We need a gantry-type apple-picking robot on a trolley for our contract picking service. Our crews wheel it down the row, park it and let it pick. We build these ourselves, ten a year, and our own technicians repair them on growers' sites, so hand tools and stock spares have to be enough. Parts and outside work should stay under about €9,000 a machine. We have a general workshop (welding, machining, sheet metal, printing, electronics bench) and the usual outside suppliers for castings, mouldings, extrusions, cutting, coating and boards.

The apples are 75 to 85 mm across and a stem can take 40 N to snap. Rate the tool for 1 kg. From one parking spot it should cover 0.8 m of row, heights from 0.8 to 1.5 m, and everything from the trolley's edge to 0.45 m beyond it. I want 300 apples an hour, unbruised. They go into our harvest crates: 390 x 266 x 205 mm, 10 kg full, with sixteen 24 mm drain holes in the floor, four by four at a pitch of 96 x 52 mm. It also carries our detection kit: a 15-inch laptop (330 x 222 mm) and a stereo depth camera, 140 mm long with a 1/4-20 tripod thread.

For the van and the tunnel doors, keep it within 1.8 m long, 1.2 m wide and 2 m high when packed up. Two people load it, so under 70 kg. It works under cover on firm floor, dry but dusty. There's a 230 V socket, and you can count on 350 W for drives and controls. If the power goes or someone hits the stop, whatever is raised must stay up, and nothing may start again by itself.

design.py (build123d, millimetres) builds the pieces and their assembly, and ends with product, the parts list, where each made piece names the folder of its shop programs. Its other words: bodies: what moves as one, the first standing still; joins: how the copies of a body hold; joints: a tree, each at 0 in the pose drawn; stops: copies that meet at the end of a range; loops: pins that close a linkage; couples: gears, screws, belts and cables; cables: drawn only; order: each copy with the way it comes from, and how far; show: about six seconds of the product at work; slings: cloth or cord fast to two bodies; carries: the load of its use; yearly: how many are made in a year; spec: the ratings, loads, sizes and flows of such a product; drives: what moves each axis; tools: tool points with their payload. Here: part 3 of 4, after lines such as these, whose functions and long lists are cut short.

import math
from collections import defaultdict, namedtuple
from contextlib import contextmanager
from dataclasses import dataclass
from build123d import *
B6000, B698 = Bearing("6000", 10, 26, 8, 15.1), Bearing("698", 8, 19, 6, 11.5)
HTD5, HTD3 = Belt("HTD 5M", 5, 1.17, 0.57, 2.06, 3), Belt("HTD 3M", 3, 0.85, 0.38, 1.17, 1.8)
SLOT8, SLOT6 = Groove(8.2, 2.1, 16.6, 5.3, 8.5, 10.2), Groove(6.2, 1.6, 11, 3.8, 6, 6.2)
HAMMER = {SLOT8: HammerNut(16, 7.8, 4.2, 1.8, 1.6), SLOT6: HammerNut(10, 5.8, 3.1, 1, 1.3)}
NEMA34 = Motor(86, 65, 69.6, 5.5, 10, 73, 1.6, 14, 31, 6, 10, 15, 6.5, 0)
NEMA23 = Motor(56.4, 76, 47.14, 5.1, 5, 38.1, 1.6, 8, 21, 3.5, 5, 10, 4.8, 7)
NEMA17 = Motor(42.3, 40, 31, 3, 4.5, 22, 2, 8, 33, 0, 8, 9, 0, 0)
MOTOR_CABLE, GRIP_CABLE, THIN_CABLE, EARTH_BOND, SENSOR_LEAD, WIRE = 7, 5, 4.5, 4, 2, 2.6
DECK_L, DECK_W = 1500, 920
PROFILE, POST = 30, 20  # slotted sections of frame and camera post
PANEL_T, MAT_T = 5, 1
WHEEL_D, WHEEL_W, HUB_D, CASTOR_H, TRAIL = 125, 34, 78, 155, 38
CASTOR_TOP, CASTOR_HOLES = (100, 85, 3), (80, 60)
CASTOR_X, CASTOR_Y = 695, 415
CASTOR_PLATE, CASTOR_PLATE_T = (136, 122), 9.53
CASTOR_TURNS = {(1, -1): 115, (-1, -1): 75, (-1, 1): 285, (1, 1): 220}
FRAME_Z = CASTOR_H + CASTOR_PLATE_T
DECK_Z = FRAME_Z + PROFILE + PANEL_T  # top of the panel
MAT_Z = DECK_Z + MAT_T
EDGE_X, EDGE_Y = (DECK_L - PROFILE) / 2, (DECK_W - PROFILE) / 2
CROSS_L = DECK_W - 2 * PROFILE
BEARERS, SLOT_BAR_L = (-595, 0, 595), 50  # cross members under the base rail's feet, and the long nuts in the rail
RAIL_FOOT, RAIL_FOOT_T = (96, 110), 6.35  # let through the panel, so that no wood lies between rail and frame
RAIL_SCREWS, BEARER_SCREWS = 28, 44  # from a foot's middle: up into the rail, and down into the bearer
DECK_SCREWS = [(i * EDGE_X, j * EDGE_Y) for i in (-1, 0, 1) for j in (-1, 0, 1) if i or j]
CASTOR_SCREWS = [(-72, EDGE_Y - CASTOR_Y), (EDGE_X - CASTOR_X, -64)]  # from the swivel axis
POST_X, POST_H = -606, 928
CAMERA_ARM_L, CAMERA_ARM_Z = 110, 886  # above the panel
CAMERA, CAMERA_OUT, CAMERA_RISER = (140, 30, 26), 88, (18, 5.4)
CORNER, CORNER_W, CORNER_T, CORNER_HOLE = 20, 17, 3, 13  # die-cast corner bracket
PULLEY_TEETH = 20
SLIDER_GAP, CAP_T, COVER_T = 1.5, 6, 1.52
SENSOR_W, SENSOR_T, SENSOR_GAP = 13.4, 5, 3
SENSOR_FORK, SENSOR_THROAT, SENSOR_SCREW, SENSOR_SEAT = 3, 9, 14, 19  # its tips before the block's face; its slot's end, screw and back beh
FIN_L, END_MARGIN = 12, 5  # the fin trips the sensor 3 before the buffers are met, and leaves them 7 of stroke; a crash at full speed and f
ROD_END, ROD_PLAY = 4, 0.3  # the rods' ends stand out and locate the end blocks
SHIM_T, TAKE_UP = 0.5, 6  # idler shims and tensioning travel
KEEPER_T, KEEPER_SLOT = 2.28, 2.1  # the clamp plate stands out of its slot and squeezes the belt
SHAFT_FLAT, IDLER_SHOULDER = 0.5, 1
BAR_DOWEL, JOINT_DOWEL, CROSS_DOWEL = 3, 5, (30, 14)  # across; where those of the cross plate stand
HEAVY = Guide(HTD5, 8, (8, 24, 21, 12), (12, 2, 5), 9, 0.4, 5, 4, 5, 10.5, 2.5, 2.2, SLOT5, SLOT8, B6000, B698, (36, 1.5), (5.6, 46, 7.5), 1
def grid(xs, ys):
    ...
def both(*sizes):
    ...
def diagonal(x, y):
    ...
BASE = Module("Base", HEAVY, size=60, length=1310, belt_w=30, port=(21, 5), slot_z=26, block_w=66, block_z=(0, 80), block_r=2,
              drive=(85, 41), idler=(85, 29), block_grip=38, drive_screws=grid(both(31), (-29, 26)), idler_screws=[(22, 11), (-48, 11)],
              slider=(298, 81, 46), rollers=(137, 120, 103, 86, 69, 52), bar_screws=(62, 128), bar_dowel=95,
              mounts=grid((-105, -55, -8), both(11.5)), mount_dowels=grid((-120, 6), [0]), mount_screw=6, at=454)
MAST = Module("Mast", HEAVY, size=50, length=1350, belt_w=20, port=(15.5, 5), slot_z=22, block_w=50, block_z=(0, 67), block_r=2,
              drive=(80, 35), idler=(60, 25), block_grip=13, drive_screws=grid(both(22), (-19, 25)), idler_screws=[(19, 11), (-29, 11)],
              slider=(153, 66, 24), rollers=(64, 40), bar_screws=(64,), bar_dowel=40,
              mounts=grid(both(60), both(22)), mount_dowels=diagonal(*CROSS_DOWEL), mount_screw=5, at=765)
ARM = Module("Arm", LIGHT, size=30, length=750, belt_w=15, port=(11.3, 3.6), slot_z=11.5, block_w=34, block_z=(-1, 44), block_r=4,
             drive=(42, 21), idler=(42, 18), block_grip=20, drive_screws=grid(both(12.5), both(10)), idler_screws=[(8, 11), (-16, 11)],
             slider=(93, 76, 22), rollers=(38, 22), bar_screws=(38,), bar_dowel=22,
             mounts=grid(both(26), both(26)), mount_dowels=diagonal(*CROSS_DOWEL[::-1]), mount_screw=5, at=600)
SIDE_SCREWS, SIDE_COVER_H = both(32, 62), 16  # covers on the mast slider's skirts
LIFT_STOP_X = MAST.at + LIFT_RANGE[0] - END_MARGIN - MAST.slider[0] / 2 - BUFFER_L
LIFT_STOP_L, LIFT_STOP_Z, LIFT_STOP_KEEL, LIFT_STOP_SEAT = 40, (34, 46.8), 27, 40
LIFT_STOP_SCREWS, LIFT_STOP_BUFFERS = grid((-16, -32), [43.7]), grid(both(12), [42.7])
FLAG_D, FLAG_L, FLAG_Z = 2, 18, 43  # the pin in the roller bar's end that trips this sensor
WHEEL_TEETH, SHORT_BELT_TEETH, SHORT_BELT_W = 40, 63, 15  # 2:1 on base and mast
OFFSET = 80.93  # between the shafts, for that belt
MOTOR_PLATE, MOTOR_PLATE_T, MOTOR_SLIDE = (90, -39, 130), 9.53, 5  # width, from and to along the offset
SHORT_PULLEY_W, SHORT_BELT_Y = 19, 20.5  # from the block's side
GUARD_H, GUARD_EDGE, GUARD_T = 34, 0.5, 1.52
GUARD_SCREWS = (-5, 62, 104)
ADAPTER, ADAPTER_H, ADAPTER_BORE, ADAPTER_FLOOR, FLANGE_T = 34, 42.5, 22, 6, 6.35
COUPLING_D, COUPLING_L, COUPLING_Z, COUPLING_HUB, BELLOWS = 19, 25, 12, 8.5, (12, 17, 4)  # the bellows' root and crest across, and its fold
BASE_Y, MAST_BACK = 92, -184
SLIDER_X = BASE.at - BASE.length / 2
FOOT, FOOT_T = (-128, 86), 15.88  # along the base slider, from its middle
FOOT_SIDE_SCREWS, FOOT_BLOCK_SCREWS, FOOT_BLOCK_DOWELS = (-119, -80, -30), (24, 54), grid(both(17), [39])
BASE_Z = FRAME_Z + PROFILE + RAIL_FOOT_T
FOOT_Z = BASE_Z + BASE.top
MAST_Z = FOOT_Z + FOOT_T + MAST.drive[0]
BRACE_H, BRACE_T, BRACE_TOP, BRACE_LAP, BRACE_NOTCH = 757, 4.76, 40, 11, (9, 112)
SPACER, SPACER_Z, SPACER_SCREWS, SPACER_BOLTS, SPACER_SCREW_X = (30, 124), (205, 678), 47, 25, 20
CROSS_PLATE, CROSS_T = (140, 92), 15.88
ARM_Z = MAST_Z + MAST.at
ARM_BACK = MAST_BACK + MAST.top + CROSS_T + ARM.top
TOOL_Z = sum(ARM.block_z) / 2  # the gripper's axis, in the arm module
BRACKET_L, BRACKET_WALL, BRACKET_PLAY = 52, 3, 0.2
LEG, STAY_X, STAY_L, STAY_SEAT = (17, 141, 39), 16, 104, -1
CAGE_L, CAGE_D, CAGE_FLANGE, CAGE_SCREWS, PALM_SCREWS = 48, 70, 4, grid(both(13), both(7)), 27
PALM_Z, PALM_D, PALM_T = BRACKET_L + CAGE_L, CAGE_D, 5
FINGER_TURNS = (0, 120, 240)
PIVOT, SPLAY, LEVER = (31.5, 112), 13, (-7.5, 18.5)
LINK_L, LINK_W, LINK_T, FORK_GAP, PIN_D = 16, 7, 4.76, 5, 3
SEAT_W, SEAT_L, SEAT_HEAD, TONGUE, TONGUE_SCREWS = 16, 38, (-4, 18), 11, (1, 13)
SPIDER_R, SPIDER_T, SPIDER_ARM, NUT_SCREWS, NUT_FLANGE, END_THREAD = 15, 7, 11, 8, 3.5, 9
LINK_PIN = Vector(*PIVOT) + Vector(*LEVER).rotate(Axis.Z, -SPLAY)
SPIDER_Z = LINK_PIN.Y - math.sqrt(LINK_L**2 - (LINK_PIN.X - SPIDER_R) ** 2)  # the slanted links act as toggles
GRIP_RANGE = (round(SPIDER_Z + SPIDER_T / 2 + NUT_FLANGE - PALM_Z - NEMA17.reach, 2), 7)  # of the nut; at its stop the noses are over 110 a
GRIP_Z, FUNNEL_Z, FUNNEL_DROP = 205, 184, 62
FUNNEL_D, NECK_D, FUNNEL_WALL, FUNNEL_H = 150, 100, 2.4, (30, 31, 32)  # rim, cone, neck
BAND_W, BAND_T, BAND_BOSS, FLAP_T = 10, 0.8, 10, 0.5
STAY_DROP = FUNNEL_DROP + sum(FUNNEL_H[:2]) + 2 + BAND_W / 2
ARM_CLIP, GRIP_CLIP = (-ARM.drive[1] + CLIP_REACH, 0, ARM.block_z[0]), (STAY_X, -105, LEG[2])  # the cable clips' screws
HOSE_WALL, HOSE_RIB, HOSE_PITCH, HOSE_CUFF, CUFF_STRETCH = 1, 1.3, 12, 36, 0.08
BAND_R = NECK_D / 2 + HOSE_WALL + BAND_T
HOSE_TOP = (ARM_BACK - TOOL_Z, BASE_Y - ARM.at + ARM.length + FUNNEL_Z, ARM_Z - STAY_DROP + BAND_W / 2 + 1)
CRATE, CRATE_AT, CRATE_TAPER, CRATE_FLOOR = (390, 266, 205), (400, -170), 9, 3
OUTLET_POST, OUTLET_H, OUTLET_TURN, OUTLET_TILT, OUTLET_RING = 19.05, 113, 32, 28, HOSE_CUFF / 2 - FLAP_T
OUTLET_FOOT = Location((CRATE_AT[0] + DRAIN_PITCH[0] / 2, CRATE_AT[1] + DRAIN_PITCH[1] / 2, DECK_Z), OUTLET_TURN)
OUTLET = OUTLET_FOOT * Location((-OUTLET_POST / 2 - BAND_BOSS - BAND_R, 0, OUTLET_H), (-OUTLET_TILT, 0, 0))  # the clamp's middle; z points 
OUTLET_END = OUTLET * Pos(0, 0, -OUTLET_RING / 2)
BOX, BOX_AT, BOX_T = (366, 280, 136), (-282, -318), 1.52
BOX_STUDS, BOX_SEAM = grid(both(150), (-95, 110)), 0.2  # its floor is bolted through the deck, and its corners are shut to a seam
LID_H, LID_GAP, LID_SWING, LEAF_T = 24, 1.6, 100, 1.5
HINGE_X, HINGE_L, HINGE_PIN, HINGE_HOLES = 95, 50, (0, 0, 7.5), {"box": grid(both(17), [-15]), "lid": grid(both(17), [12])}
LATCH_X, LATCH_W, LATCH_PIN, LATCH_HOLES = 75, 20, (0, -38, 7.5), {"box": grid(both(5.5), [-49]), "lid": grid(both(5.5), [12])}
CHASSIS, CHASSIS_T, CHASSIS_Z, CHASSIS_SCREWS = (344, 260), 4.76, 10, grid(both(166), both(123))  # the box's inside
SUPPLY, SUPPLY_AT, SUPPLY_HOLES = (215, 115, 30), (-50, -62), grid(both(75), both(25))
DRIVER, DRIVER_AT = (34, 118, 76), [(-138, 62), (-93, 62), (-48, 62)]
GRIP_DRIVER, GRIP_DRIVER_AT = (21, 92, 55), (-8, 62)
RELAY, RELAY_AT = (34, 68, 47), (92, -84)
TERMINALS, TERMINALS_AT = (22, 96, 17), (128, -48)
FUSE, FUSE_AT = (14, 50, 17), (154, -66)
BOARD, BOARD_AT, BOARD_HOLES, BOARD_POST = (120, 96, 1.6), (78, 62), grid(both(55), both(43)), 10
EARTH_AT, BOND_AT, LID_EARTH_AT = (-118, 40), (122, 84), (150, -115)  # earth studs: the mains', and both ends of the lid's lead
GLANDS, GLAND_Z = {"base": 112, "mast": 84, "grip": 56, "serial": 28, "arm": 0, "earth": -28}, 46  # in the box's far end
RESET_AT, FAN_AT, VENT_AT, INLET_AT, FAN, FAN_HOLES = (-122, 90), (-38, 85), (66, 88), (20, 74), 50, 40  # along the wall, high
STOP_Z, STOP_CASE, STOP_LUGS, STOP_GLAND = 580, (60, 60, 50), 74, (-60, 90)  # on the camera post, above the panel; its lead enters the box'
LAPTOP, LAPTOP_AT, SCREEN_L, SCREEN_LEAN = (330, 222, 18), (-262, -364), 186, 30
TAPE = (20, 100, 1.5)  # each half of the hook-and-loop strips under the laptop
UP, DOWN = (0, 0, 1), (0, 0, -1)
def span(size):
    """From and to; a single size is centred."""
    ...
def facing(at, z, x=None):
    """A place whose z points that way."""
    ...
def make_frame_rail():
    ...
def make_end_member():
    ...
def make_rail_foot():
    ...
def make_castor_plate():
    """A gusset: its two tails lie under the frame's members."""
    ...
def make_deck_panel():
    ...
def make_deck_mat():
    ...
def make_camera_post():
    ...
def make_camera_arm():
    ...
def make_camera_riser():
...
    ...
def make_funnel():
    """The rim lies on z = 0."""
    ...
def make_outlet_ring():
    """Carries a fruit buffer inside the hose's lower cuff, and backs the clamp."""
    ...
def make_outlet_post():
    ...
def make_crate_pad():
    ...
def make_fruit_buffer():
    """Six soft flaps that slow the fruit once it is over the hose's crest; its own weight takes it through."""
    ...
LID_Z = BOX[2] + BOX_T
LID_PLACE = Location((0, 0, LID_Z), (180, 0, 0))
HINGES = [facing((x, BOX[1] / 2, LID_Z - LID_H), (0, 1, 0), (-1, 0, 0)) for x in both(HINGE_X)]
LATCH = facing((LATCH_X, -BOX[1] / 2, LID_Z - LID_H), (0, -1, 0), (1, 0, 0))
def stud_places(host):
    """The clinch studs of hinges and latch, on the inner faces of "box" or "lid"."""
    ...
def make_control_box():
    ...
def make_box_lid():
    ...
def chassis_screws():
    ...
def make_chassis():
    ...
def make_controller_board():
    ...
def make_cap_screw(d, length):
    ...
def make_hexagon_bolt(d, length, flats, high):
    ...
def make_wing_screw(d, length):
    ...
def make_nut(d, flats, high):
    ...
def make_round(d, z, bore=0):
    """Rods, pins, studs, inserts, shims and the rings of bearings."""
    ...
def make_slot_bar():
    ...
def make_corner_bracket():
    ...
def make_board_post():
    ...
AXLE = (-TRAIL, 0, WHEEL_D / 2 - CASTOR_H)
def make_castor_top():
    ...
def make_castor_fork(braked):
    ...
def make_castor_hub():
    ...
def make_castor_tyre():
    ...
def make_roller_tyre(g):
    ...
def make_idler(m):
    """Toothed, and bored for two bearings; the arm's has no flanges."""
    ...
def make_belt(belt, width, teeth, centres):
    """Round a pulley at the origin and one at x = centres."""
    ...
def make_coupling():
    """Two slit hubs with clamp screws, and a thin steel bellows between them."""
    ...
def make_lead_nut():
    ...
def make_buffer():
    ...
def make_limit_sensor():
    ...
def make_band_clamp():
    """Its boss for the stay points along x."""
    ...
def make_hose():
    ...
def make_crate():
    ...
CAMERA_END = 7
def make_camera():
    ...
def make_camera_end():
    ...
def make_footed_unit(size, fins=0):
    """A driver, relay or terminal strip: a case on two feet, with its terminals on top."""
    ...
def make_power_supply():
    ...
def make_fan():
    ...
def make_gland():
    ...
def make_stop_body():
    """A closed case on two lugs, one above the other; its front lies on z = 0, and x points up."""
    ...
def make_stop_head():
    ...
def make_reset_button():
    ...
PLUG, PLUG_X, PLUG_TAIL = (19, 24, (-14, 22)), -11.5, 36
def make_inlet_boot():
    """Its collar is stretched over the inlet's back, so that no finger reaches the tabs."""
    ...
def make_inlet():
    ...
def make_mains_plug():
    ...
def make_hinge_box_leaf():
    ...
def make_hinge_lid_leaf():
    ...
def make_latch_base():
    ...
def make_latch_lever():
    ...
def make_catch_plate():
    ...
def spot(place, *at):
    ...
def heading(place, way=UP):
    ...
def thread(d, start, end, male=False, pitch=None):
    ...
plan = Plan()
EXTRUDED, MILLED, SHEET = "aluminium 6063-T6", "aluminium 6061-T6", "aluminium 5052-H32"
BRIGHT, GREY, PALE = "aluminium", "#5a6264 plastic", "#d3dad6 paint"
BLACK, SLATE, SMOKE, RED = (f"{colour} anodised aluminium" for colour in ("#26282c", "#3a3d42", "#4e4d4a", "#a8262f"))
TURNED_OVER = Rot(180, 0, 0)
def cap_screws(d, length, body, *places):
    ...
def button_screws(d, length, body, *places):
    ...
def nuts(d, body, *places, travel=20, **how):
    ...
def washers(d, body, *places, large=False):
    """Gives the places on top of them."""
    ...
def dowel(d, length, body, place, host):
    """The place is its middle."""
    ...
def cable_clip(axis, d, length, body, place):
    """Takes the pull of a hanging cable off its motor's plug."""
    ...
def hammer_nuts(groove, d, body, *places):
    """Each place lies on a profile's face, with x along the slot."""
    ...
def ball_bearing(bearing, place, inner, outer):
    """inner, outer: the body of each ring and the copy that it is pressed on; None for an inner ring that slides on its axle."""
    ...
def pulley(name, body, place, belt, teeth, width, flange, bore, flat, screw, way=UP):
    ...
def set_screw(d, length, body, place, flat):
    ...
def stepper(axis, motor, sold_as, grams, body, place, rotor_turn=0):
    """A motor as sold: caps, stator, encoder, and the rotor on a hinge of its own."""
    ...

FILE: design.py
def fit_trolley():
    middle, top = FRAME_Z + PROFILE / 2, FRAME_Z + PROFILE
    across = lambda x: facing((x, -CROSS_L / 2, middle), UP, (0, 1, 0))
    rail = plan.made("Frame rail", EXTRUDED, BRIGHT, make_frame_rail)
    plan.put(rail, "trolley", Pos(-DECK_L / 2, EDGE_Y, middle))
    plan.put(plan.made("End member", EXTRUDED, BRIGHT, make_end_member), "trolley", *map(across, both(EDGE_X)))
    plan.put(plan.made("Bearer", EXTRUDED, BRIGHT, make_end_member, folder="end_member"), "trolley", *map(across, BEARERS))
    plan.put(rail, "trolley", Location((DECK_L / 2, -EDGE_Y, middle), 180))
    cap_screws(6, 35, "trolley", *[facing((x, s * (DECK_W / 2 - SLOT8.depth), middle), (0, s, 0)) for x, s in grid((*BEARERS, *both(EDGE_X)), (-1, 1))])
    bolt = plan.bought("Hexagon bolt M8x12", "ISO4017 M8x12", make_hexagon_bolt, 8, 12, 13, 5.3)
    for k, ((i, j), turn) in enumerate(CASTOR_TURNS.items(), 1):
        braked = j > 0  # the two on the tree's side hold the trolley against the pull on a stem
        kind, sold_as = "Braked castor" if braked else "Castor", f"swivel castor{' with side brake' * braked}, top plate 100 x 85, 125 x 34 rubber on a spoked hub, 100 kg"
        screws = [(i * (CASTOR_X + x), j * (CASTOR_Y + y)) for x, y in CASTOR_SCREWS]
        seat = Pos(i * CASTOR_X, j * CASTOR_Y, CASTOR_H)
        fork = seat * Rot(0, 0, turn)
        wheel = fork * facing(AXLE, (0, 1, 0))
        hammer_nuts(SLOT8, 6, "trolley", facing((*screws[0], FRAME_Z), DOWN, (1, 0, 0)), facing((*screws[1], FRAME_Z), DOWN, (0, 1, 0)))
        plan.put(plan.made("Castor plate", MILLED, BRIGHT, make_castor_plate), "trolley", seat * facing((0, 0, CASTOR_PLATE_T / 2), (0, 0, i * j), (i, 0, 0)), way=(0, 0, -i * j))
        button_screws(6, 16, "trolley", *[facing((x, y, CASTOR_H), DOWN) for x, y in screws])
        plan.put(plan.bought(f"{kind} top", sold_as, make_castor_top, material="zinc steel", finish="zinc steel", grams=300), "trolley", seat, way=DOWN)
        legs = plan.put(plan.bought(f"{kind} fork", sold_as, make_castor_fork, braked, material="zinc steel", finish="zinc steel", grams=430 + 40 * braked), f"swivel {k}", fork, way=None)
        hub = plan.put(plan.bought(f"{kind} hub", sold_as, make_castor_hub, material="PP", finish="#d9ad3c plastic", grams=90), f"wheel {k}", wheel, way=None)
        tyre = plan.put(plan.bought(f"{kind} tyre", sold_as, make_castor_tyre, material="rubber", finish="black rubber", grams=290), f"wheel {k}", wheel, way=None)
        plan.joins.append([tyre, hub, "press"])  # moulded on by the castor's maker
        for x, y in grid(*map(span, CASTOR_HOLES)):  # in from the side, above the wheel
            plan.put(bolt, "trolley", seat * facing((x, y, -CASTOR_TOP[2]), DOWN), path=[[0, 0, -14], [3 * x, 3 * y, 0], [0, 0, -CASTOR_H]])
        plan.joint(f"swivel {k}", "trolley", seat)
        plan.joint(f"wheel {k}", f"swivel {k}", wheel, **({"holds_by": [hub, legs]} if braked else {}))
    hammer_nuts(SLOT8, 6, "trolley", *[Location((x, y, top), 0 if y else 90) for x, y in DECK_SCREWS])
    hammer_nuts(SLOT8, 6, "trolley", *[Location((x, BASE_Y + y, top), 90) for x, y in grid(BEARERS, both(BEARER_SCREWS))])
    hammer_nuts(SLOT8, 4, "trolley", *[Pos(POST_X + x, -EDGE_Y, top) for x in both(POST / 2 + CORNER_HOLE)])
    panel = plan.put(plan.made("Deck panel", "plywood", "#aab0ae paint", make_deck_panel), "trolley", Pos(0, 0, top))
    button_screws(6, 12, "trolley", *[Pos(x, y, DECK_Z) for x, y in DECK_SCREWS])
    plan.joins.append([plan.put(plan.made("Deck mat", "rubber NBR", "#1d3d2b rubber", make_deck_mat), "trolley", Pos(0, 0, DECK_Z)), panel, "glue"])


def fit_limit(end, body, sensor_z, buffers):
    sensor = plan.bought("Limit sensor", "slotted optical sensor 5 to 24 V, NPN, slot 3 x 12 deep, 0.1 ms, with lead", make_limit_sensor, material="PBT", finish="black plastic", grams=3)
    buffer = plan.bought("Buffer", "polyurethane stop buffer 9 x 10, stud M3", make_buffer, material="rubber", finish="#e8702a rubber", grams=2, threads=[thread(3, (0, 0, 0), (0, 0, -5), True)])
    plan.put(sensor, body, end * Pos(0, 0, sensor_z))
    button_screws(3, 10, body, end * Pos(-SENSOR_SCREW, 0, sensor_z + SENSOR_T))
    plan.put(buffer, body, *[end * facing((0, y, z), (1, 0, 0)) for y, z in buffers], travel=20)


def fit_lift_stop(place, body):
    stop = place * Pos(LIFT_STOP_X, 0, 0)
    with plan.group("lift stop", heading(place, (-1, 0, 0)), LIFT_STOP_X + 30):
        plan.put(plan.made("Lift stop", MILLED, BLACK, make_lift_stop), body, stop)
        fit_limit(stop, body, LIFT_STOP_SEAT, LIFT_STOP_BUFFERS)
    button_screws(3, 10, body, *[stop * facing((x, -MAST.size / 2, z), (0, -1, 0)) for x, z in LIFT_STOP_SCREWS])

def fit_cover(m, name, end, shaft, screws, side, body, clip=False):
    y, d = side * (m.block_w + COVER_T) / 2, m.guide.screw
    plan.put(name, body, end * facing((0, y, 0), (0, -1, 0), (1, 0, 0)), way=(0, 0, -side))
    seats = [end * facing((x - shaft, y + side * COVER_T / 2, m.shaft_z + z), (0, side, 0), UP) for x, z in screws]
    if clip:
        cable_clip(m.name.lower(), MOTOR_CABLE, 10, body, seats.pop())
    button_screws(d, 2 * d, body, *seats)


def fit_block_screws(m, end, length, body):
    d, grip = m.guide.port_screw, block_grip(m, length)
    cap_screws(d, grip + 2 * d + 2, body, *[end * facing((-grip, y, m.port[1]), (-1, 0, 0)) for y in both(m.port[0])])


def fit_module(m, place, body, slider_body, side, finish=BRIGHT):
    """One belt module; its shaft stands out on that side of the drive block."""
    g, name, low = m.guide, m.name, m.name.lower()
    far, slider, kind = place * Location((m.length, 0, 0), 180), place * Pos(m.at, 0, 0), "Large" if g is HEAVY else "Small"
    rail = plan.put(plan.made(f"{name} rail", EXTRUDED, finish, make_rail, m), body, place)
    rod = plan.bought(f"{name} guide rod", f"hardened and ground shaft {g.rod} h6 x {m.length + 2 * ROD_END}", make_round, g.rod, (-ROD_END, m.length + ROD_END), material="hardened shaft steel", finish="chrome")
    rods = [plan.put(rod, body, place * facing((0, y, m.rod_z), (1, 0, 0)), path=[heading(place, (0, -y / 2, 0)), heading(place, (0, 0, 40))]) for y in both(m.rod_y)]
    plan.joins += [[copy, rail, "glue"] for copy in rods]  # laid into epoxy from the channel, and held apart by a gauge bar while it cures
    if m is BASE:
        plan.bought("Slot bar", f"slot nut for profile, slot 8, M6, {SLOT_BAR_L} long, steel", make_slot_bar, material="mild steel", finish="zinc steel",
                    threads=[thread(6, (0, 0, HAMMER[SLOT8].neck), (0, 0, -HAMMER[SLOT8].thick))])
        for x in [x + dx for x, dx in grid(BEARERS, both(RAIL_SCREWS))]:
            plan.put("Slot bar", body, place * facing((m.length / 2 + x, 0, SLOT8.lip), DOWN, (1, 0, 0)), way=(1, 0, 0), travel=m.length / 2 - x + SLOT_BAR_L)
    if m is MAST:
        fit_lift_stop(place, body)

    # The rollers run in slack. Before the belt goes on, each pin is turned from above through the rail's open top, against its screw's friction, and tried over the stroke.
    with plan.group(f"{low} rollers", heading(far, (-1, 0, 0)), m.length - m.at + m.slider[0]):
        bar = plan.put(plan.made(f"{name} roller bar", MILLED, BLACK, make_roller_bar, m), slider_body, slider * Pos(0, 0, m.under))
        bore, outside, _, wide = g.roller
        sold_as = f"U-groove track roller, sealed double-row ball bearing {bore} x {outside} x {wide - 1}, for shaft {g.rod}"
        for k, (x, y) in enumerate(m.roller_spots, 1):
            at = slider * Pos(x - g.throw, y, m.rod_z)
            plan.put(plan.made(f"{kind} roller pin", "stainless steel 303", "stainless steel", make_roller_pin, g), slider_body, slider * Pos(x, y, m.under - g.bar_t), travel=30)
            tyre = plan.put(plan.bought(f"{kind} roller", sold_as, make_roller_tyre, g, material="bearing steel 100Cr6", finish="ground steel"), f"{low} roller {k}", at, way=DOWN, travel=20)
            plan.put(plan.bought(f"{kind} roller inner ring", sold_as, make_round, 1.5 * bore, wide, bore, material="bearing steel 100Cr6", finish="ground steel"), slider_body, at, way=None)
            button_screws(g.pin_screw, wide - 2, slider_body, *washers(g.pin_screw, slider_body, at * facing((0, 0, -wide / 2), DOWN)))
            plan.joint(f"{low} roller {k}", slider_body, at)
            plan.couples.append({"follows": f"{low} roller {k}", "drive": AXES[name], "between": [tyre, rods[y > 0]], "friction": True})
        for x, y in diagonal(m.bar_dowel, m.bar_y):
            dowel(BAR_DOWEL, 10, slider_body, slider * Pos(x, y, m.under), bar)
        if m is MAST:
            dowel(FLAG_D, FLAG_L, slider_body, slider * facing((FLAG_L / 2 - FIN_L - m.slider[0] / 2, 0, FLAG_Z), (-1, 0, 0)), bar)

    shaft_at = place * facing((-m.drive[1], 0, m.shaft_z), (0, side, 0), (1, 0, 0))
    with plan.group(f"{low} drive end", heading(place, (-1, 0, 0)), 30):
        seat = shaft_steps(m)[1]
        block = plan.put(plan.made(f"{name} drive block", MILLED, BLACK, make_drive_block, m), body, place)
        wheel = pulley(f"{name} drive pulley", f"{low} shaft", shaft_at, g.belt, PULLEY_TEETH, m.pulley_w, g.flange, seat, seat / 2 - SHAFT_FLAT, g.screw, way=(1, 0, 0))
        shaft = plan.put(plan.made(f"{name} drive shaft", "stainless steel 303", "stainless steel", make_drive_shaft, m), f"{low} shaft", shaft_at, travel=110)
        set_screw(g.screw, 6 if g is HEAVY else 3, f"{low} shaft", shaft_at, seat / 2 - SHAFT_FLAT)
        for turn, y in zip((Rot(0, 0, 0), TURNED_OVER), m.seats):
            ball_bearing(g.drive_bearing, shaft_at * turn * Pos(0, 0, y), (f"{low} shaft", shaft), (body, block))
        fit_cover(m, plan.made(f"{name} drive cover", SHEET, BLACK, make_drive_cover, m), place, m.drive[1], m.drive_screws, -side, body, clip=m is MAST)
        if m is not MAST:
            fit_limit(place, body, m.sensor_z, m.buffers)
    fit_block_screws(m, place, m.drive[0], body)

    axle_at, bearing = far * facing((-m.idler[1], 0, m.shaft_z), (0, 1, 0), (1, 0, 0)), g.idler_bearing
    with plan.group(f"{low} idler end", heading(far, (-1, 0, 0)), 30):
        plan.put(plan.made(f"{name} idler block", MILLED, BLACK, make_idler_block, m), body, far)
        with plan.group(f"{low} idler wheel", heading(far, (1, 0, 0)), 60):
            sold_as = f"toothed idler pulley {g.belt.name}, {PULLEY_TEETH} teeth, {m.idler_w:.0f} wide, bored for two bearings {bearing.name}"
            idler = plan.put(plan.bought(f"{name} idler", sold_as, make_idler, m, material="aluminium 6061", finish=BRIGHT), f"{low} idler", axle_at)
            shim = plan.bought(f"Shim ring {bearing.bore}", f"shim ring {bearing.bore} x {bearing.ring:.0f} x {SHIM_T}, steel", make_round, int(bearing.ring), (0, SHIM_T), bearing.bore + 0.1, material="spring steel", finish="steel")
            for turn in (Rot(0, 0, 0), TURNED_OVER):
                ball_bearing(bearing, axle_at * turn * Pos(0, 0, m.idler_w / 2 - bearing.width), (body, None), (f"{low} idler", idler))
                plan.put(shim, body, axle_at * turn * Pos(0, 0, m.idler_w / 2), travel=10)
        plan.put(plan.made(f"{name} idler axle", "stainless steel 303", "stainless steel", make_idler_axle, m), body, axle_at, travel=80)
        head = m.idler[0] - g.screw - 0.4
        cap_screws(g.screw, 5 * round((head - m.idler[1] + 4) / 5), body, *[far * facing((-head, y, m.shaft_z), (-1, 0, 0)) for y in both(m.draw_y)])
        if m is not ARM:  # the tool bracket covers the arm's
            for s in (-1, 1):
                fit_cover(m, plan.made(f"{name} idler cover", SHEET, BLACK, make_idler_cover, m), far, m.idler[1], m.idler_screws, s, body)
        fit_limit(far, body, m.sensor_z, m.buffers)
    fit_block_screws(m, far, m.idler[0], body)

    sold_as = f"timing belt {g.belt.name}, polyurethane with steel cords, {m.belt_w} wide, {2 * m.centres + PULLEY_TEETH * g.belt.pitch} long"
    plan.bought(f"{name} belt", sold_as, make_belt, g.belt, m.belt_w, (PULLEY_TEETH, PULLEY_TEETH), m.centres, material="rubber", finish="black rubber", flexible=True)
    belt = plan.put(f"{name} belt", body, place * facing((-m.drive[1], 0, m.shaft_z), (0, -1, 0), (1, 0, 0)), in_place="threaded")
    plan.put(plan.made(f"{name} belt keeper", SHEET, BRIGHT, make_belt_keeper, m), slider_body, slider * Pos(0, 0, m.under + KEEPER_SLOT - KEEPER_T))
    plan.put(plan.made(f"{name} slider", MILLED, BLACK, make_slider, m), slider_body, slider)
    cap_screws(g.screw, 20 if g is HEAVY else 14, slider_body, *[slider * Pos(x, y, m.top - g.screw - 1) for x, y in grid(both(*m.bar_screws), both(m.bar_y))])
    for s in (-1, 1):
        end = slider * facing((s * m.slider[0] / 2, 0, 0), (s, 0, 0), (0, s, 0))
        plan.put(plan.made(f"{name} slider cap", "PETG", "black plastic", make_slider_cap, m), slider_body, end, way=(0, 1, 0))
        button_screws(4, 12, slider_body, *[end * Pos(y, z, CAP_T) for y, z in m.cap_screws])
    plan.joint(f"{low} shaft", body, place * Pos(-m.drive[1], 0, m.shaft_z), (0, 1, 0))
    plan.joint(f"{low} idler", body, place * Pos(m.length + m.idler[1], 0, m.shaft_z), (0, 1, 0))
    plan.couples.append({"follows": f"{low} shaft", "drive": AXES[name], "ratio": math.degrees(1 / m.radius) * (-1 if m is ARM else 1), "between": [wheel, bar], "belt": belt})
    plan.couples.append({"follows": f"{low} idler", "drive": f"{low} shaft", "between": [idler, wheel], "belt": belt})


def block_side(m, place, side):
    """On the drive block's side at the shaft: z outward, y toward the belt's side of the rail."""
    return place * facing((-m.drive[1], side * m.block_w / 2, m.shaft_z), (0, side, 0), (-side, 0, 0))


def fit_reduction(m, face, motor_at, body, sold_as, colour):
    """Motor plate, motor, 2:1 belt stage and guard."""
    low, mesh = m.name.lower(), 180 / PULLEY_TEETH
    plan.put(plan.made(f"{m.name} motor plate", MILLED, BRIGHT, make_motor_plate, m), body, face)
    cap_screws(4, 12, body, *[face * Pos(x, y, MOTOR_PLATE_T - 4.5) for x, y in m.drive_screws])
    stepper(m.name, NEMA34, sold_as, 1900, body, motor_at, mesh)
    corners = grid(span(NEMA34.holes), span(NEMA34.holes))
    button_screws(5, 25, body, *[face * Pos(x, OFFSET + y, MOTOR_PLATE_T) for x, y in corners])
    for x, y in corners:  # in from the side, through the notches of the motor's frame
        nuts(5, body, face * facing((x, OFFSET + y, -NEMA34.front), DOWN), path=[heading(face, move) for move in ((0, 0, -8), (x, 0, 0), (0, 0, -100))])
    wheel_at, pinion_at, flat = face * Pos(0, 0, SHORT_BELT_Y) * Rot(0, 0, 180 * (m is BASE)), motor_at * Location((0, 0, SHORT_BELT_Y), mesh), B6000.bore / 2 - SHAFT_FLAT
    pinion = pulley("Motor pulley", f"{low} rotor", pinion_at, HTD5, PULLEY_TEETH, SHORT_PULLEY_W, HEAVY.flange, NEMA34.shaft, NEMA34.flat, 4)
    set_screw(4, 6, f"{low} rotor", pinion_at, NEMA34.flat)
    wheel = pulley("Reduction pulley", f"{low} shaft", wheel_at, HTD5, WHEEL_TEETH, SHORT_PULLEY_W, None, B6000.bore, flat, 4)  # no flanges: the belt is hooked over the motor's pulley and slid on
    set_screw(4, 20, f"{low} shaft", wheel_at, flat)
    plan.bought("Short belt", f"timing belt {HTD5.name}, {SHORT_BELT_W} wide, endless, {SHORT_BELT_TEETH * HTD5.pitch} long", make_belt, HTD5, SHORT_BELT_W, (WHEEL_TEETH, PULLEY_TEETH), OFFSET,
                material="rubber", finish="black rubber", flexible=True)
    belt = plan.put("Short belt", body, face * Location((0, 0, SHORT_BELT_Y), 90), in_place="threaded")
    guard = plan.made(f"{m.name} belt guard", SHEET, colour, make_belt_guard, folder="belt_guard")
    plan.put(guard, body, face * facing((0, GUARD_MIDDLE, GUARD_EDGE + GUARD_H), DOWN, (-1, 0, 0)), way=DOWN)
    for s in (-1, 1):
        seats = [face * facing((s * GUARD[0] / 2, y, MOTOR_PLATE_T / 2), (s, 0, 0)) for y in GUARD_SCREWS]
        if m is MAST and s < 0:  # over the base slider only a spanner has room
            plan.put(plan.bought("Hexagon bolt M3x6", "ISO4017 M3x6", make_hexagon_bolt, 3, 6, 5.5, 2, finish="stainless steel"), body, *seats, travel=20)
        else:
            button_screws(3, 6, body, *seats)
    plan.couples.append({"follows": f"{low} rotor", "drive": f"{low} shaft", "between": [pinion, wheel], "belt": belt})


AXES = {"Base": "traverse", "Mast": "lift", "Arm": "reach"}
BASE_PLACE = Pos(-BASE.length / 2, BASE_Y, BASE_Z)
MAST_PLACE = facing((MAST_BACK, BASE_Y, MAST_Z), (1, 0, 0), UP)
ARM_PLACE = facing((ARM_BACK, BASE_Y - ARM.at, ARM_Z), (-1, 0, 0), (0, 1, 0))
TOOL = ARM_PLACE * facing((ARM.length, 0, TOOL_Z), (1, 0, 0), UP)
BASE_FACE, MAST_FACE, ARM_FACE = block_side(BASE, BASE_PLACE, 1), block_side(MAST, MAST_PLACE, -1), block_side(ARM, ARM_PLACE, -1)
BASE_MOTOR = BASE_FACE * Location((0, OFFSET, 0), -90)
MAST_MOTOR = MAST_FACE * Location((0, OFFSET, 0), 180)
ARM_MOTOR = ARM_FACE * facing((0, 0, ADAPTER_H + FLANGE_T), DOWN, (-1, 0, 0))
GRIP_MOTOR = TOOL * Location((0, 0, PALM_Z), 90)
BIG_MOTOR = "closed-loop NEMA stepper motor 34, 86 x 65, D shaft 14, 3.4 N m, 4 A, 1000-line encoder"


def fit_base():
    feet = [Pos(x, BASE_Y, BASE_Z - RAIL_FOOT_T) for x in BEARERS]
    with plan.group("base module", UP, 60):
        fit_module(BASE, BASE_PLACE, "trolley", "traverse", 1, SMOKE)
        fit_reduction(BASE, BASE_FACE, BASE_MOTOR, "trolley", BIG_MOTOR, RED)
        plan.put(plan.made("Rail foot", MILLED, BLACK, make_rail_foot), "trolley", *feet, way=DOWN)
        button_screws(6, 14, "trolley", *[foot * facing((x, 0, 0), DOWN) for foot in feet for x in both(RAIL_SCREWS)])
    button_screws(6, 14, "trolley", *[foot * Pos(0, y, RAIL_FOOT_T) for foot in feet for y in both(BEARER_SCREWS)])


def fit_mast():
    body, foot, slider = "traverse", Pos(SLIDER_X, BASE_Y, FOOT_Z), MAST_PLACE * Pos(MAST.at, 0, 0)
    with plan.group("mast module", UP, 60):
        fit_module(MAST, MAST_PLACE, body, "lift", -1)
        for s in (-1, 1):
            side = slider * facing((0, s * MAST.slider[1] / 2, MAST.slider[2] + SIDE_COVER_H / 2), (0, s, 0), (1, 0, 0))
            plan.put(plan.made("Slider side cover", SHEET, SLATE, make_slider_side_cover), "lift", side)
            button_screws(4, 8, "lift", *[side * Pos(x, 0, COVER_T) for x in SIDE_SCREWS])
        fit_reduction(MAST, MAST_FACE, MAST_MOTOR, body, BIG_MOTOR + ", with spring-applied brake 2 N m 24 V 11 W", BLACK)
        with plan.group("mast foot and dowels", DOWN, 60):
            plate = plan.put(plan.made("Mast foot", MILLED, BLACK, make_mast_foot), body, foot)
            for spots, z, way in ((BASE.mount_dowels, 0, DOWN), (MAST_DOWELS, FOOT_T, UP)):
                for x, y in spots:
                    dowel(JOINT_DOWEL, 16, body, foot * facing((x, y, z), way), plate)
        cap_screws(6, 20, body, *[facing((MAST_BACK + z, BASE_Y, FOOT_Z + 7), DOWN) for z in FOOT_BLOCK_SCREWS])
    cap_screws(6, 16, body, *[foot * Pos(x, y, FOOT_T - 8.5) for x, y in BASE.mounts])
    for z in SPACER_Z:
        back = facing((MAST_BACK, BASE_Y, FOOT_Z + z), (-1, 0, 0), UP)
        hammer_nuts(SLOT8, 6, body, *[back * Pos(x, 0, 0) for x in both(SPACER_BOLTS)])
        plan.put(plan.made("Brace spacer", MILLED, BLACK, make_brace_spacer), body, back)
        cap_screws(6, 30, body, *[back * Pos(x, 0, SPACER[0] - 7) for x in both(SPACER_BOLTS)])
    for s in (-1, 1):
        y = BASE_Y + s * (MAST.size + BRACE_T) / 2
        plan.put(plan.made("Brace plate", MILLED, BLACK, make_brace_plate), body, facing((MAST_BACK, y, FOOT_Z), (0, -1, 0), (1, 0, 0)), way=(0, 0, -s))
        button_screws(6, 16, body, *[facing((MAST_BACK + x, y + s * BRACE_T / 2, FOOT_Z + z), (0, s, 0)) for x, z in brace_screws()])


def fit_arm():
    cross = MAST_PLACE * Pos(MAST.at, 0, MAST.top)
    with plan.group("arm module", (1, 0, 0), 60):
        fit_module(ARM, ARM_PLACE, "reach", "lift", -1)
        plan.put(plan.made("Motor adapter", MILLED, SLATE, make_motor_adapter), "reach", ARM_FACE)
        plan.bought("Coupling", "bellows clamp coupling 19 x 25, bores 8 and 8, 2.2 N m, takes 0.1 of offset", make_coupling, material="aluminium 7075", finish=BRIGHT, grams=14)
        coupling = plan.put("Coupling", "arm shaft", ARM_FACE * Pos(0, 0, COUPLING_Z))
        plan.put(plan.made("Motor flange", MILLED, BLACK, make_motor_flange), "reach", ARM_FACE * Pos(0, 0, ADAPTER_H))
        cap_screws(3, 50, "reach", *[ARM_MOTOR * facing((x, y, 4.7), DOWN) for x, y in ARM.drive_screws])
        stepper("Arm", NEMA23, "closed-loop NEMA stepper motor 23, 56 x 76, D shaft 8, 1.9 N m, 2.8 A, 1000-line encoder", 1050, "reach", ARM_MOTOR)
        plan.joints.pop()  # rotor and shaft turn as one
        plan.bodies["arm shaft"] += plan.bodies.pop("arm rotor")
        plan.joins += [[coupling, "Arm drive shaft-1", "clamp"], [coupling, "Arm motor rotor-1", "clamp"]]
        cap_screws(4, 10, "reach", *[ARM_MOTOR * facing((x, y, -NEMA23.front), DOWN) for x, y in grid(span(NEMA23.holes), span(NEMA23.holes))])
        cable_clip("arm", MOTOR_CABLE, 8, "reach", ARM_PLACE * facing(ARM_CLIP, DOWN, (1, 0, 0)))
        with plan.group("cross plate and dowels", heading(cross, DOWN), 60):
            plate = plan.put(plan.made("Cross plate", MILLED, BLACK, make_cross_plate), "lift", cross)
            for x, y in MAST.mount_dowels:
                dowel(JOINT_DOWEL, 28, "lift", cross * Pos(x, y, CROSS_T / 2), plate)
        cap_screws(5, 16, "lift", *[cross * facing((x, y, 8.5), DOWN) for x, y in ARM.mounts])
    cap_screws(5, 16, "lift", *[cross * Pos(x, y, CROSS_T - 8.5) for x, y in MAST.mounts])


def inserts(d, length, host, *places):
    name = plan.bought(f"Insert M{d}", f"INSERT M{d}x{length}", make_round, d + 1, (-length, 0), d)
    plan.joins += [[plan.put(name, "reach", place, travel=20), host, "press"] for place in places]  # knurled, and set with heat


def fit_tool_bracket():
    bracket = plan.put(plan.made("Tool bracket", "PA12", GREY, make_tool_bracket), "reach", TOOL)
    button_screws(3, 8, "reach", *[TOOL * facing((x, SOCKET[1] / 2 + BRACKET_WALL, z), (0, 1, 0)) for x, z in BRACKET_SCREWS])
    inserts(3, 6, bracket, *[TOOL * Pos(x, y, BRACKET_L) for x, y in CAGE_SCREWS])
    inserts(6, 12, bracket, TOOL * STAY * Pos(0, 0, STAY_SEAT))
    inserts(4, 8, bracket, TOOL * Pos(*GRIP_CLIP))
    cable_clip("grip", GRIP_CABLE, 8, "reach", TOOL * Location(GRIP_CLIP, 180))


def fit_gripper():
    cage = plan.put(plan.made("Motor cage", "PA12", GREY, make_motor_cage), "reach", TOOL * Pos(0, 0, BRACKET_L))
    button_screws(3, 10, "reach", *[TOOL * Pos(x, y, BRACKET_L + CAGE_FLANGE) for x, y in CAGE_SCREWS])
    inserts(4, 8, cage, *[TOOL * Pos(0, y, PALM_Z) for y in both(PALM_SCREWS)])
    sold_as = f"lead screw stepper motor 17 x 40, Tr8 x 2, {NEMA17.reach} long with its end tapped M3, 0.42 N m, 1.7 A, magnetic encoder"
    with plan.group("palm and motor", heading(TOOL), 60):
        plan.put(plan.made("Palm", MILLED, BRIGHT, make_palm), "reach", TOOL * Pos(0, 0, PALM_Z))
        stepper("Grip", NEMA17, sold_as, 285, "reach", GRIP_MOTOR)
        cap_screws(3, 8, "reach", *[GRIP_MOTOR * Pos(x, y, PALM_T) for x, y in grid(span(NEMA17.holes), span(NEMA17.holes))])
    button_screws(4, 12, "reach", *[TOOL * Pos(0, y, PALM_Z + PALM_T) for y in both(PALM_SCREWS)])
    planes = [TOOL * Rot(0, 0, turn) * facing((0, 0, 0), (0, -1, 0), (1, 0, 0)) for turn in FINGER_TURNS]  # x outward, y along the arm
    with plan.group("spider and links", heading(TOOL), 60):
        spider, top = plan.put(plan.made("Spider", MILLED, BRIGHT, make_spider), "grip", TOOL * Pos(0, 0, SPIDER_Z)), TOOL * Pos(0, 0, SPIDER_Z + SPIDER_T / 2)
        nut = plan.put(plan.bought("Lead nut", sold_as, make_lead_nut, material="brass", finish="brass", grams=14), "grip", top)
        button_screws(3, 10, "grip", *[top * Pos(0, y, NUT_FLANGE) for y in both(NUT_SCREWS)])
        for k, plane in enumerate(planes, 1):
            pin, slant = plane * Pos(SPIDER_R, SPIDER_Z), math.degrees(math.asin((LINK_PIN.X - SPIDER_R) / LINK_L))
            plan.put(plan.made("Finger link", "stainless steel 304", "stainless steel", make_finger_link), f"link {k}", pin * Rot(0, 0, -slant), way=(0, 1, 0), travel=20)
            dowel(PIN_D, 10, "grip", pin, spider)
            plan.joint(f"link {k}", "grip", pin)
    # The nut homes against this washer, well short of the links' dead centre.
    button_screws(3, 8, "grip rotor", *washers(3, "grip rotor", GRIP_MOTOR * Pos(0, 0, NEMA17.reach), large=True))
    plan.stops.append({"joint": "grip", "at": GRIP_RANGE[0], "between": [nut, "Large washer M3-1"]})
    for k, plane in enumerate(planes, 1):
        body, at = f"finger {k}", plane * Location(PIVOT, -SPLAY)
        root = at * Pos(sum(SEAT_HEAD) / 2, SEAT_L)
        with plan.group(f"finger and seat {k}", heading(TOOL), 40):
            seat = plan.put(plan.made("Finger seat", MILLED, BRIGHT, make_finger_seat), body, at)
            finger = plan.put(plan.made("Finger", "PA12", "#4fc8cc plastic", make_finger), body, root, way=(0, 1, 0), travel=20)
            button_screws(3, 16, body, *[at * Pos(x, y, SEAT_W / 2) for x, y in TONGUE_SPOTS])
            plan.joins.append([plan.put(plan.made("Finger pad", "rubber NR", "#c4303a rubber", make_finger_pad), body, root, way=(-1, 1, 0), travel=30), finger, "glue"])
        dowel(PIN_D, SEAT_W, body, at, seat)
        dowel(PIN_D, SEAT_W, body, at * Pos(*LEVER), seat)
        plan.joint(body, "reach", at)
        plan.loops.append({"between": [f"link {k}", body], "at": spot(at, *LEVER), "axis": heading(at)})
    plan.couples.append({"follows": "grip rotor", "drive": "grip", "ratio": 180, "between": ["Grip motor rotor-1", nut], "unit": True})


def fit_fruit_path():
    """Pads, funnel, flaps and hose touch the fruit, and are of food grades."""
    stay, reach = TOOL * STAY, math.hypot(STAY_X, FUNNEL_Z - LEG[2]) - BAND_R
    rim = TOOL * facing((0, -FUNNEL_DROP, FUNNEL_Z), (0, 1, 0), tuple(-v for v in heading(STAY)))
    plan.put(plan.bought("Stay", f"ROD M6x{STAY_L}", make_round, 6, (-STAY_L, 0), material="alloy steel 42CrMo4", finish="zinc steel"), "reach", stay * Pos(0, 0, reach - 1.5), travel=20)
    for z in (STAY_SEAT, reach - BAND_BOSS - 5.2):
        nuts(6, "reach", stay * Pos(0, 0, z), travel=STAY_L)
    plan.bought("Band clamp", "worm-drive hose clamp 90 to 110, stainless, with M6 boss", make_band_clamp, material="stainless steel 304", finish="stainless steel", grams=35,
                threads=[thread(6, (BAND_R + BAND_BOSS, 0, 0), (BAND_R, 0, 0))])
    band = plan.put("Band clamp", "reach", rim * Pos(0, 0, FUNNEL_DROP - STAY_DROP), way=(-1, 0, 0), travel=20)
    plan.put(plan.made("Outlet post", MILLED, BRIGHT, make_outlet_post), "trolley", OUTLET_FOOT * Rot(0, 0, 90))
    cap_screws(6, 20, "trolley", *washers(6, "trolley", OUTLET_FOOT * facing((0, 0, -PANEL_T), DOWN), large=True))
    crate = plan.put(plan.bought("Crate", "vented harvest crate 390 x 266 x 205", make_crate, material="HDPE", finish="#2fbf4a plastic", grams=650), "trolley", Pos(*CRATE_AT, MAT_Z), travel=150)
    pad = plan.put(plan.made("Crate pad", "foam", "#1d3d2b rubber", make_crate_pad), "trolley", Pos(*CRATE_AT, MAT_Z + CRATE_FLOOR), travel=220)
    outlet = plan.put("Band clamp", "trolley", OUTLET, path=[[0, 0, 150]])
    # With the wing screw out, the hose is laid aside and the full crate lifts off the post.
    plan.bought("Wing screw", "wing screw DIN 316 M6 x 25, stainless", make_wing_screw, 6, 25, material="stainless steel 304", finish="stainless steel", threads=[thread(6, (0, 0, 0), (0, 0, -25), True)])
    plan.put("Wing screw", "trolley", OUTLET_FOOT * facing((OUTLET_POST / 2, 0, OUTLET_H), (1, 0, 0), UP), path=[heading(OUTLET_FOOT, (30, 0, 0)), [0, 0, 150]])
    # The farthest corner of the work space asks 2.1 m of it, bends included.
    sold_as = f"clear polyurethane stretch hose on a spring helix, with cuffs, food grade, bore {NECK_D}, 1.5 m at rest, 2.5 m drawn out with 15 N"
    clear = {"material": "TPU", "finish": "#dcdedd plastic", "flexible": True}
    hose = plan.put(plan.bought("Hose", sold_as, make_hose, grams=635, **clear), "reach", Pos(*HOSE_TOP), in_place="threaded")
    cuff = plan.put(plan.bought("Hose cuff", sold_as, make_round, NECK_D + 2 * HOSE_WALL, (0, HOSE_CUFF + FLAP_T), NECK_D - CUFF_STRETCH, grams=15, **clear), "trolley", OUTLET_END, way=None)
    funnel = plan.put(plan.made("Funnel", "PETG", "white plastic", make_funnel), "reach", rim)
    with plan.group("outlet rings and buffers", path=[heading(OUTLET, (0, 0, -45)), [0, -28, 0], [110, 0, 0], [0, 0, 250]]):
        stack = []
        for k in (0, 1):
            at = OUTLET_END * Location((0, 0, k * (OUTLET_RING + FLAP_T)), 30 * k)
            stack.append(plan.put(plan.made("Outlet ring", "PETG", "white plastic", make_outlet_ring), "trolley", at))
            stack.append(plan.put(plan.made("Fruit buffer", "rubber EPDM", "#e6e2d8 rubber", make_fruit_buffer), "trolley", at * Pos(0, 0, OUTLET_RING)))
    plan.joins += [[upper, lower, "glue"] for lower, upper in zip(stack, stack[1:])]
    plan.joins += [[band, hose, "clamp"], [hose, funnel, "clamp"], [cuff, hose, "glue"], [outlet, cuff, "clamp"], [stack[0], cuff, "press"]]  # the cuff comes bonded on; the rings are pushed into it before the band is drawn tight
    plan.joins += [[crate, "Deck mat-1", "rests"], [pad, crate, "rests"]]


POST_PLACE = Pos(POST_X, -EDGE_Y, DECK_Z)
STOP_PLACE = POST_PLACE * facing((0, -POST / 2, STOP_Z), (0, -1, 0), UP)  # on the post's outer face, with x up
CAMERA_PLACE = POST_PLACE * Pos(-POST / 2 - CAMERA_OUT, 0, CAMERA_ARM_Z + POST / 2 + CAMERA_RISER[1])

def fit_camera():
    bracket = plan.bought("Corner bracket", "die-cast corner bracket 20 x 20 x 17 for slotted profile", make_corner_bracket, material="die-cast aluminium", finish=BRIGHT, grams=8)
    arm = POST_PLACE * Location((-POST / 2, 0, CAMERA_ARM_Z), 180)
    feet = [POST_PLACE * Rot(0, 0, turn) * Pos(POST / 2, 0, 0) for turn in (0, 180)]
    knees = [arm * turn * Pos(0, 0, POST / 2) for turn in (Rot(0, 0, 0), TURNED_OVER)]
    plan.put(plan.made("Camera post", EXTRUDED, BRIGHT, make_camera_post), "trolley", POST_PLACE * facing((0, 0, -PANEL_T), (1, 0, 0), UP), way=(1, 0, 0))
    cap_screws(5, 30, "trolley", facing((POST_X, -EDGE_Y, FRAME_Z + SLOT8.depth), DOWN))
    hammer_nuts(SLOT6, 4, "trolley", *[corner * facing((0, 0, CORNER_HOLE), (1, 0, 0), UP) for corner in feet + knees])
    plan.put(bracket, "trolley", *feet, *knees, way=(1, 0, 1), travel=30)
    button_screws(4, 8, "trolley", *[corner * facing((CORNER_T, 0, CORNER_HOLE), (1, 0, 0)) for corner in feet + knees])
    button_screws(4, 16, "trolley", *[corner * Pos(CORNER_HOLE, 0, CORNER_T) for corner in feet])
    with plan.group("camera arm and nuts", (-1, 0, 0), 40):
        plan.put(plan.made("Camera arm", EXTRUDED, BRIGHT, make_camera_arm), "trolley", arm)
        hammer_nuts(SLOT6, 4, "trolley", *[corner * Pos(CORNER_HOLE, 0, 0) for corner in knees])
    button_screws(4, 8, "trolley", *[corner * Pos(CORNER_HOLE, 0, CORNER_T) for corner in knees])
    plan.put(plan.made("Camera riser", MILLED, BRIGHT, make_camera_riser), "trolley", arm * Pos(CAMERA_OUT, 0, POST / 2))
    sold_as = "stereo depth camera, USB 3, 5 V 2 W, 1/4-20 mount"
    plan.put(plan.bought("Depth camera", sold_as, make_camera, material="aluminium", finish="black paint", grams=130, threads=[thread(6.35, (0, 0, 0), (0, 0, 8), pitch=1.27)]), "trolley", CAMERA_PLACE)
    ends = [CAMERA_PLACE * Rot(0, 0, turn) * Pos(CAMERA[0] / 2 - CAMERA_END, 0, 0) for turn in (0, 180)]
    plan.put(plan.bought("Camera end cap", sold_as, make_camera_end, material="aluminium", finish=BRIGHT, grams=6), "trolley", *ends, way=None)
    plan.bought("Tripod screw", "socket cap screw 1/4-20 x 1 1/4", make_cap_screw, 6.35, 31.75, material="stainless steel 304", finish="stainless steel",
                threads=[thread(6.35, (0, 0, 0), (0, 0, -31.75), True, 1.27)])
    plan.put("Tripod screw", "trolley", arm * facing((CAMERA_OUT, 0, -POST / 2), DOWN))
    lugs, case = [STOP_PLACE * Pos(x, 0, 0) for x in both(STOP_LUGS / 2)], STOP_PLACE * Pos(0, 0, STOP_CASE[2])
    sold_as = "emergency stop station, latching mushroom button with 2 NC 10 A, closed case 60 x 60 x 50 with two lugs for M4"
    hammer_nuts(SLOT6, 4, "trolley", *lugs)
    plan.put(plan.bought("Stop button", sold_as, make_stop_body, material="PA6", finish="yellow plastic", grams=130), "trolley", case)
    plan.put(plan.bought("Stop button head", sold_as, make_stop_head, material="PA6", finish="red plastic", grams=14), "trolley", case, way=None)
    button_screws(4, 8, "trolley", *[lug * Pos(0, 0, 3) for lug in lugs])


BOX_PLACE = Pos(*BOX_AT, MAT_Z)
CHASSIS_TOP = BOX_PLACE * Pos(0, 0, CHASSIS_Z + CHASSIS_T)
END_WALL = BOX_PLACE * facing((BOX[0] / 2, 0, 0), (1, 0, 0), (0, 1, 0))
FRONT_WALL = BOX_PLACE * facing((0, -BOX[1] / 2, 0), (0, -1, 0), (1, 0, 0))
STOP_ENTRY = BOX_PLACE * facing((-BOX[0] / 2, *STOP_GLAND), (-1, 0, 0), (0, 1, 0))
EARTH_STUD, BOND_STUD = (END_WALL * Pos(*at) * TURNED_OVER for at in (EARTH_AT, BOND_AT))
LID_STUD = BOX_PLACE * LID_PLACE * Pos(*LID_EARTH_AT)
BOARD_PLACE = CHASSIS_TOP * Pos(*BOARD_AT, BOARD_POST)
INLET_PLACE = FRONT_WALL * Pos(*INLET_AT)
LAPTOP_PLACE = Pos(*LAPTOP_AT, MAT_Z + LID_Z + 2 * TAPE[2])


def clinch_studs(name, d, length, body, host, *places):
    plan.bought(name, f"STUD M{d}x{length}", make_round, d, (0, length))
    plan.joins += [[plan.put(name, body, place, way=DOWN, travel=15), host, "press"] for place in places]


def earth_point(body, host, place):
    """The sheet is masked bare round the stud, and the washer's teeth bite through its oxide."""
    clinch_studs("Earth stud", 4, 10, body, host, place)
    plan.put(plan.bought("Toothed washer", "toothed lock washer M4", make_round, 8, (0, 0.5), 4.3, material="spring steel", finish="zinc steel"), body, place * Pos(0, 0, BOX_T), travel=20)
    plan.put(plan.bought("Earth ring terminal", "ring terminal M4, 1.5 mm2", make_round, 8, (0, 1), 4.3, material="copper", finish="tin"), body, place * Pos(0, 0, BOX_T + 0.5), travel=20)
    nuts(4, body, place * Pos(0, 0, BOX_T + 1.5))


def fit_lid():
    with plan.group("lid and studs", UP, 60):
        lid = plan.put(plan.made("Box lid", SHEET, PALE, make_box_lid), "lid", BOX_PLACE * LID_PLACE)
        clinch_studs("Clinch stud", 3, 6, "lid", lid, *[BOX_PLACE * place for place in stud_places("lid")])
        earth_point("lid", lid, LID_STUD)
    sold_as, white = f"cranked stop hinge {HINGE_L} for an overlapping lid, stops at {LID_SWING} degrees", {"material": "zinc", "finish": "white paint"}
    for hinge in HINGES:
        fixed = plan.put(plan.bought("Hinge box leaf", sold_as, make_hinge_box_leaf, **white), "trolley", BOX_PLACE * hinge)
        moving = plan.put(plan.bought("Hinge lid leaf", sold_as, make_hinge_lid_leaf, **white), "lid", BOX_PLACE * hinge, way=None)
    sold_as, latch = f"toggle latch 60 x {LATCH_W}, shuts past dead centre, 300 N", BOX_PLACE * LATCH
    plan.put(plan.bought("Catch plate", f"catch plate for toggle latch, {LATCH_W} wide", make_catch_plate, **white), "lid", latch)
    base = plan.put(plan.bought("Latch base", sold_as, make_latch_base, **white), "trolley", latch)
    lever = plan.put(plan.bought("Latch lever", sold_as, make_latch_lever, **white), "latch", latch, way=None)
    for host, body in (("box", "trolley"), ("lid", "lid")):
        nuts(3, body, *[BOX_PLACE * place * Pos(0, 0, BOX_T + LEAF_T) for place in stud_places(host)])
    plan.joint("latch", "trolley", latch * Pos(*LATCH_PIN), (1, 0, 0), range=[0, 90], holds_by=[lever, base])
    plan.joint("lid", "trolley", BOX_PLACE * HINGES[0] * Pos(*HINGE_PIN), (1, 0, 0), range=[0, LID_SWING], after={"latch": 90}, holds_by="hand")
    plan.stops += [{"joint": "latch", "at": 90, "between": [lever, base]}, {"joint": "lid", "at": LID_SWING, "between": [moving, fixed]}]


def fit_control_box():
    body = "trolley"
    with plan.group("control box", UP, 60):
        box = plan.put(plan.made("Control box", SHEET, PALE, make_control_box), body, BOX_PLACE)
        posts = plan.put(plan.bought("Clinch standoff", f"STANDOFF M4x{CHASSIS_Z}", make_round, 7.1, (0, CHASSIS_Z), 4), body, *[BOX_PLACE * Pos(x, y) for x, y in CHASSIS_SCREWS], way=DOWN)
        plan.joins += [[copy, box, "press"] for copy in posts]
        clinch_studs("Clinch stud", 3, 6, body, box, *[BOX_PLACE * place for place in stud_places("box")])
        clinch_studs("Box stud", 5, 16, body, box, *[BOX_PLACE * facing((x, y, BOX_T), DOWN) for x, y in BOX_STUDS])
        for place in (EARTH_STUD, BOND_STUD):
            earth_point(body, box, place)
        with plan.group("chassis and electrics", UP, 150):
            plan.put(plan.made("Chassis", SHEET, BRIGHT, make_chassis), body, CHASSIS_TOP * Pos(0, 0, -CHASSIS_T))
            plan.bought("Power supply", "enclosed power supply 230 V to 24 V 350 W, 14.6 A, 215 x 115 x 30, with terminal cover", make_power_supply, material="aluminium", finish=BRIGHT, grams=760,
                        threads=[thread(4, (x, y, 0), (x, y, 4.5)) for x, y in SUPPLY_HOLES])
            plan.put("Power supply", body, CHASSIS_TOP * Pos(*SUPPLY_AT))
            button_screws(4, 8, body, *[CHASSIS_TOP * Pos(*SUPPLY_AT) * facing((x, y, -CHASSIS_T), DOWN) for x, y in SUPPLY_HOLES])
            for name, sold_as, size, fins, grams, finish, spots in (
                    ("Axis driver", "closed-loop stepper driver 20 to 50 V, 5.6 A, step and direction, alarm output", DRIVER, 9, 280, "black plastic", DRIVER_AT),
                    ("Gripper driver", "closed-loop stepper driver 10 to 30 V, 2.2 A, step and direction, torque limit, alarm and stall outputs", GRIP_DRIVER, 6, 100, "black plastic", [GRIP_DRIVER_AT]),
                    ("Power relay", "power relay, coil 24 V 2 W, four contacts 25 A, flange mount", RELAY, 0, 90, "grey plastic", [RELAY_AT]),
                    ("Terminal strip", "covered terminal strip, 8 ways bridged in pairs, 25 A", TERMINALS, 0, 60, "black plastic", [TERMINALS_AT]),
                    ("Fuse holder", "covered chassis fuse holder 5 x 20 with a fuse T2A", FUSE, 0, 10, "black plastic", [FUSE_AT])):
                plan.put(plan.bought(name, sold_as, make_footed_unit, size, fins, material="PC", finish=finish, grams=grams), body, *[CHASSIS_TOP * Pos(*at) for at in spots])
            button_screws(4, 8, body, *[CHASSIS_TOP * Pos(x, y, 3) for x, y in chassis_screws()])
            plan.bought("Board post", "male-female hexagon standoff M3 x 10 + 6, brass", make_board_post, material="brass", finish="brass",
                        threads=[thread(3, (0, 0, 0), (0, 0, -6), True), thread(3, (0, 0, BOARD_POST), (0, 0, BOARD_POST - 7))])
            plan.put("Board post", body, *[BOARD_PLACE * Pos(x, y, -BOARD_POST) for x, y in BOARD_HOLES])
            plan.put(plan.made("Controller board", "FR4", "green", make_controller_board), body, BOARD_PLACE)
            button_screws(3, 6, body, *[BOARD_PLACE * Pos(x, y, BOARD[2]) for x, y in BOARD_HOLES])
        button_screws(4, 10, body, *[CHASSIS_TOP * Pos(x, y) for x, y in CHASSIS_SCREWS])
        plan.bought("Fan", "axial fan 50 x 50 x 10, 24 V 1.5 W, 20 m3/h", make_fan, material="PBT", finish="black plastic", grams=20,
                    threads=[thread(4, (x, y, 0), (x, y, 10)) for x, y in grid(span(FAN_HOLES), span(FAN_HOLES))])
        plan.put("Fan", body, END_WALL * Pos(*FAN_AT, -BOX_T) * TURNED_OVER, travel=20)
        button_screws(4, 12, body, *[END_WALL * Pos(*FAN_AT) * Pos(v, v) for v in span(FAN_HOLES)])
        plan.bought("Cable gland", "cable gland M16 x 1.5, nylon", make_gland, material="PA6", finish="black plastic", grams=8, threads=[thread(16, (0, 0, 0), (0, 0, -8), True, 1.5)])
        plan.bought("Gland nut", "locknut M16 x 1.5, nylon", make_nut, 16, 20, 5, material="PA6", finish="black plastic", threads=[thread(16, (0, 0, 0), (0, 0, 5), pitch=1.5)])
        plan.put("Cable gland", body, *[END_WALL * Pos(y, GLAND_Z) for y in GLANDS.values()], STOP_ENTRY, travel=20)
        plan.put("Gland nut", body, *[END_WALL * Pos(y, GLAND_Z, -BOX_T) * TURNED_OVER for y in GLANDS.values()], STOP_ENTRY * Pos(0, 0, -BOX_T) * TURNED_OVER, travel=15)
        reset = END_WALL * Pos(*RESET_AT)
        plan.bought("Reset button", "momentary push switch M16, 1 NO 3 A", make_reset_button, material="PA6", finish="blue plastic", grams=8, threads=[thread(16, (0, 0, 0), (0, 0, -12), True, 1)])
        plan.bought("Reset button nut", "locknut M16 x 1, nylon", make_nut, 16, 19, 4, material="PA6", finish="grey plastic", threads=[thread(16, (0, 0, 0), (0, 0, 4), pitch=1)])
        plan.put("Reset button", body, reset)
        plan.put("Reset button nut", body, reset * Pos(0, 0, -BOX_T) * TURNED_OVER, travel=30)
        inlet = plan.put(plan.bought("Mains inlet", "IEC appliance inlet with switch and fuse T4A, C14, 230 V, snap-in", make_inlet, material="PA6", finish="black plastic", grams=25), body, INLET_PLACE)
        boot = plan.put(plan.bought("Inlet boot", "insulating boot 47 x 27 for an appliance inlet", make_inlet_boot, material="TPE", finish="black rubber", grams=7), body, INLET_PLACE, way=DOWN, travel=25)
        fit_lid()
        plug = plan.put(plan.bought("Mains plug", "mains cord with IEC C13 plug, 3 x 1 mm2", make_mains_plug, material="PVC", finish="black plastic", grams=40), body, INLET_PLACE * Pos(PLUG_X, 0))
        plan.joins += [[inlet, box, "snap"], [boot, inlet, "press"], [plug, inlet, "press"]]  # the plug holds by its contacts' springs
    nuts(5, body, *washers(5, body, *[BOX_PLACE * facing((x, y, -MAT_T - PANEL_T), DOWN) for x, y in BOX_STUDS], large=True))
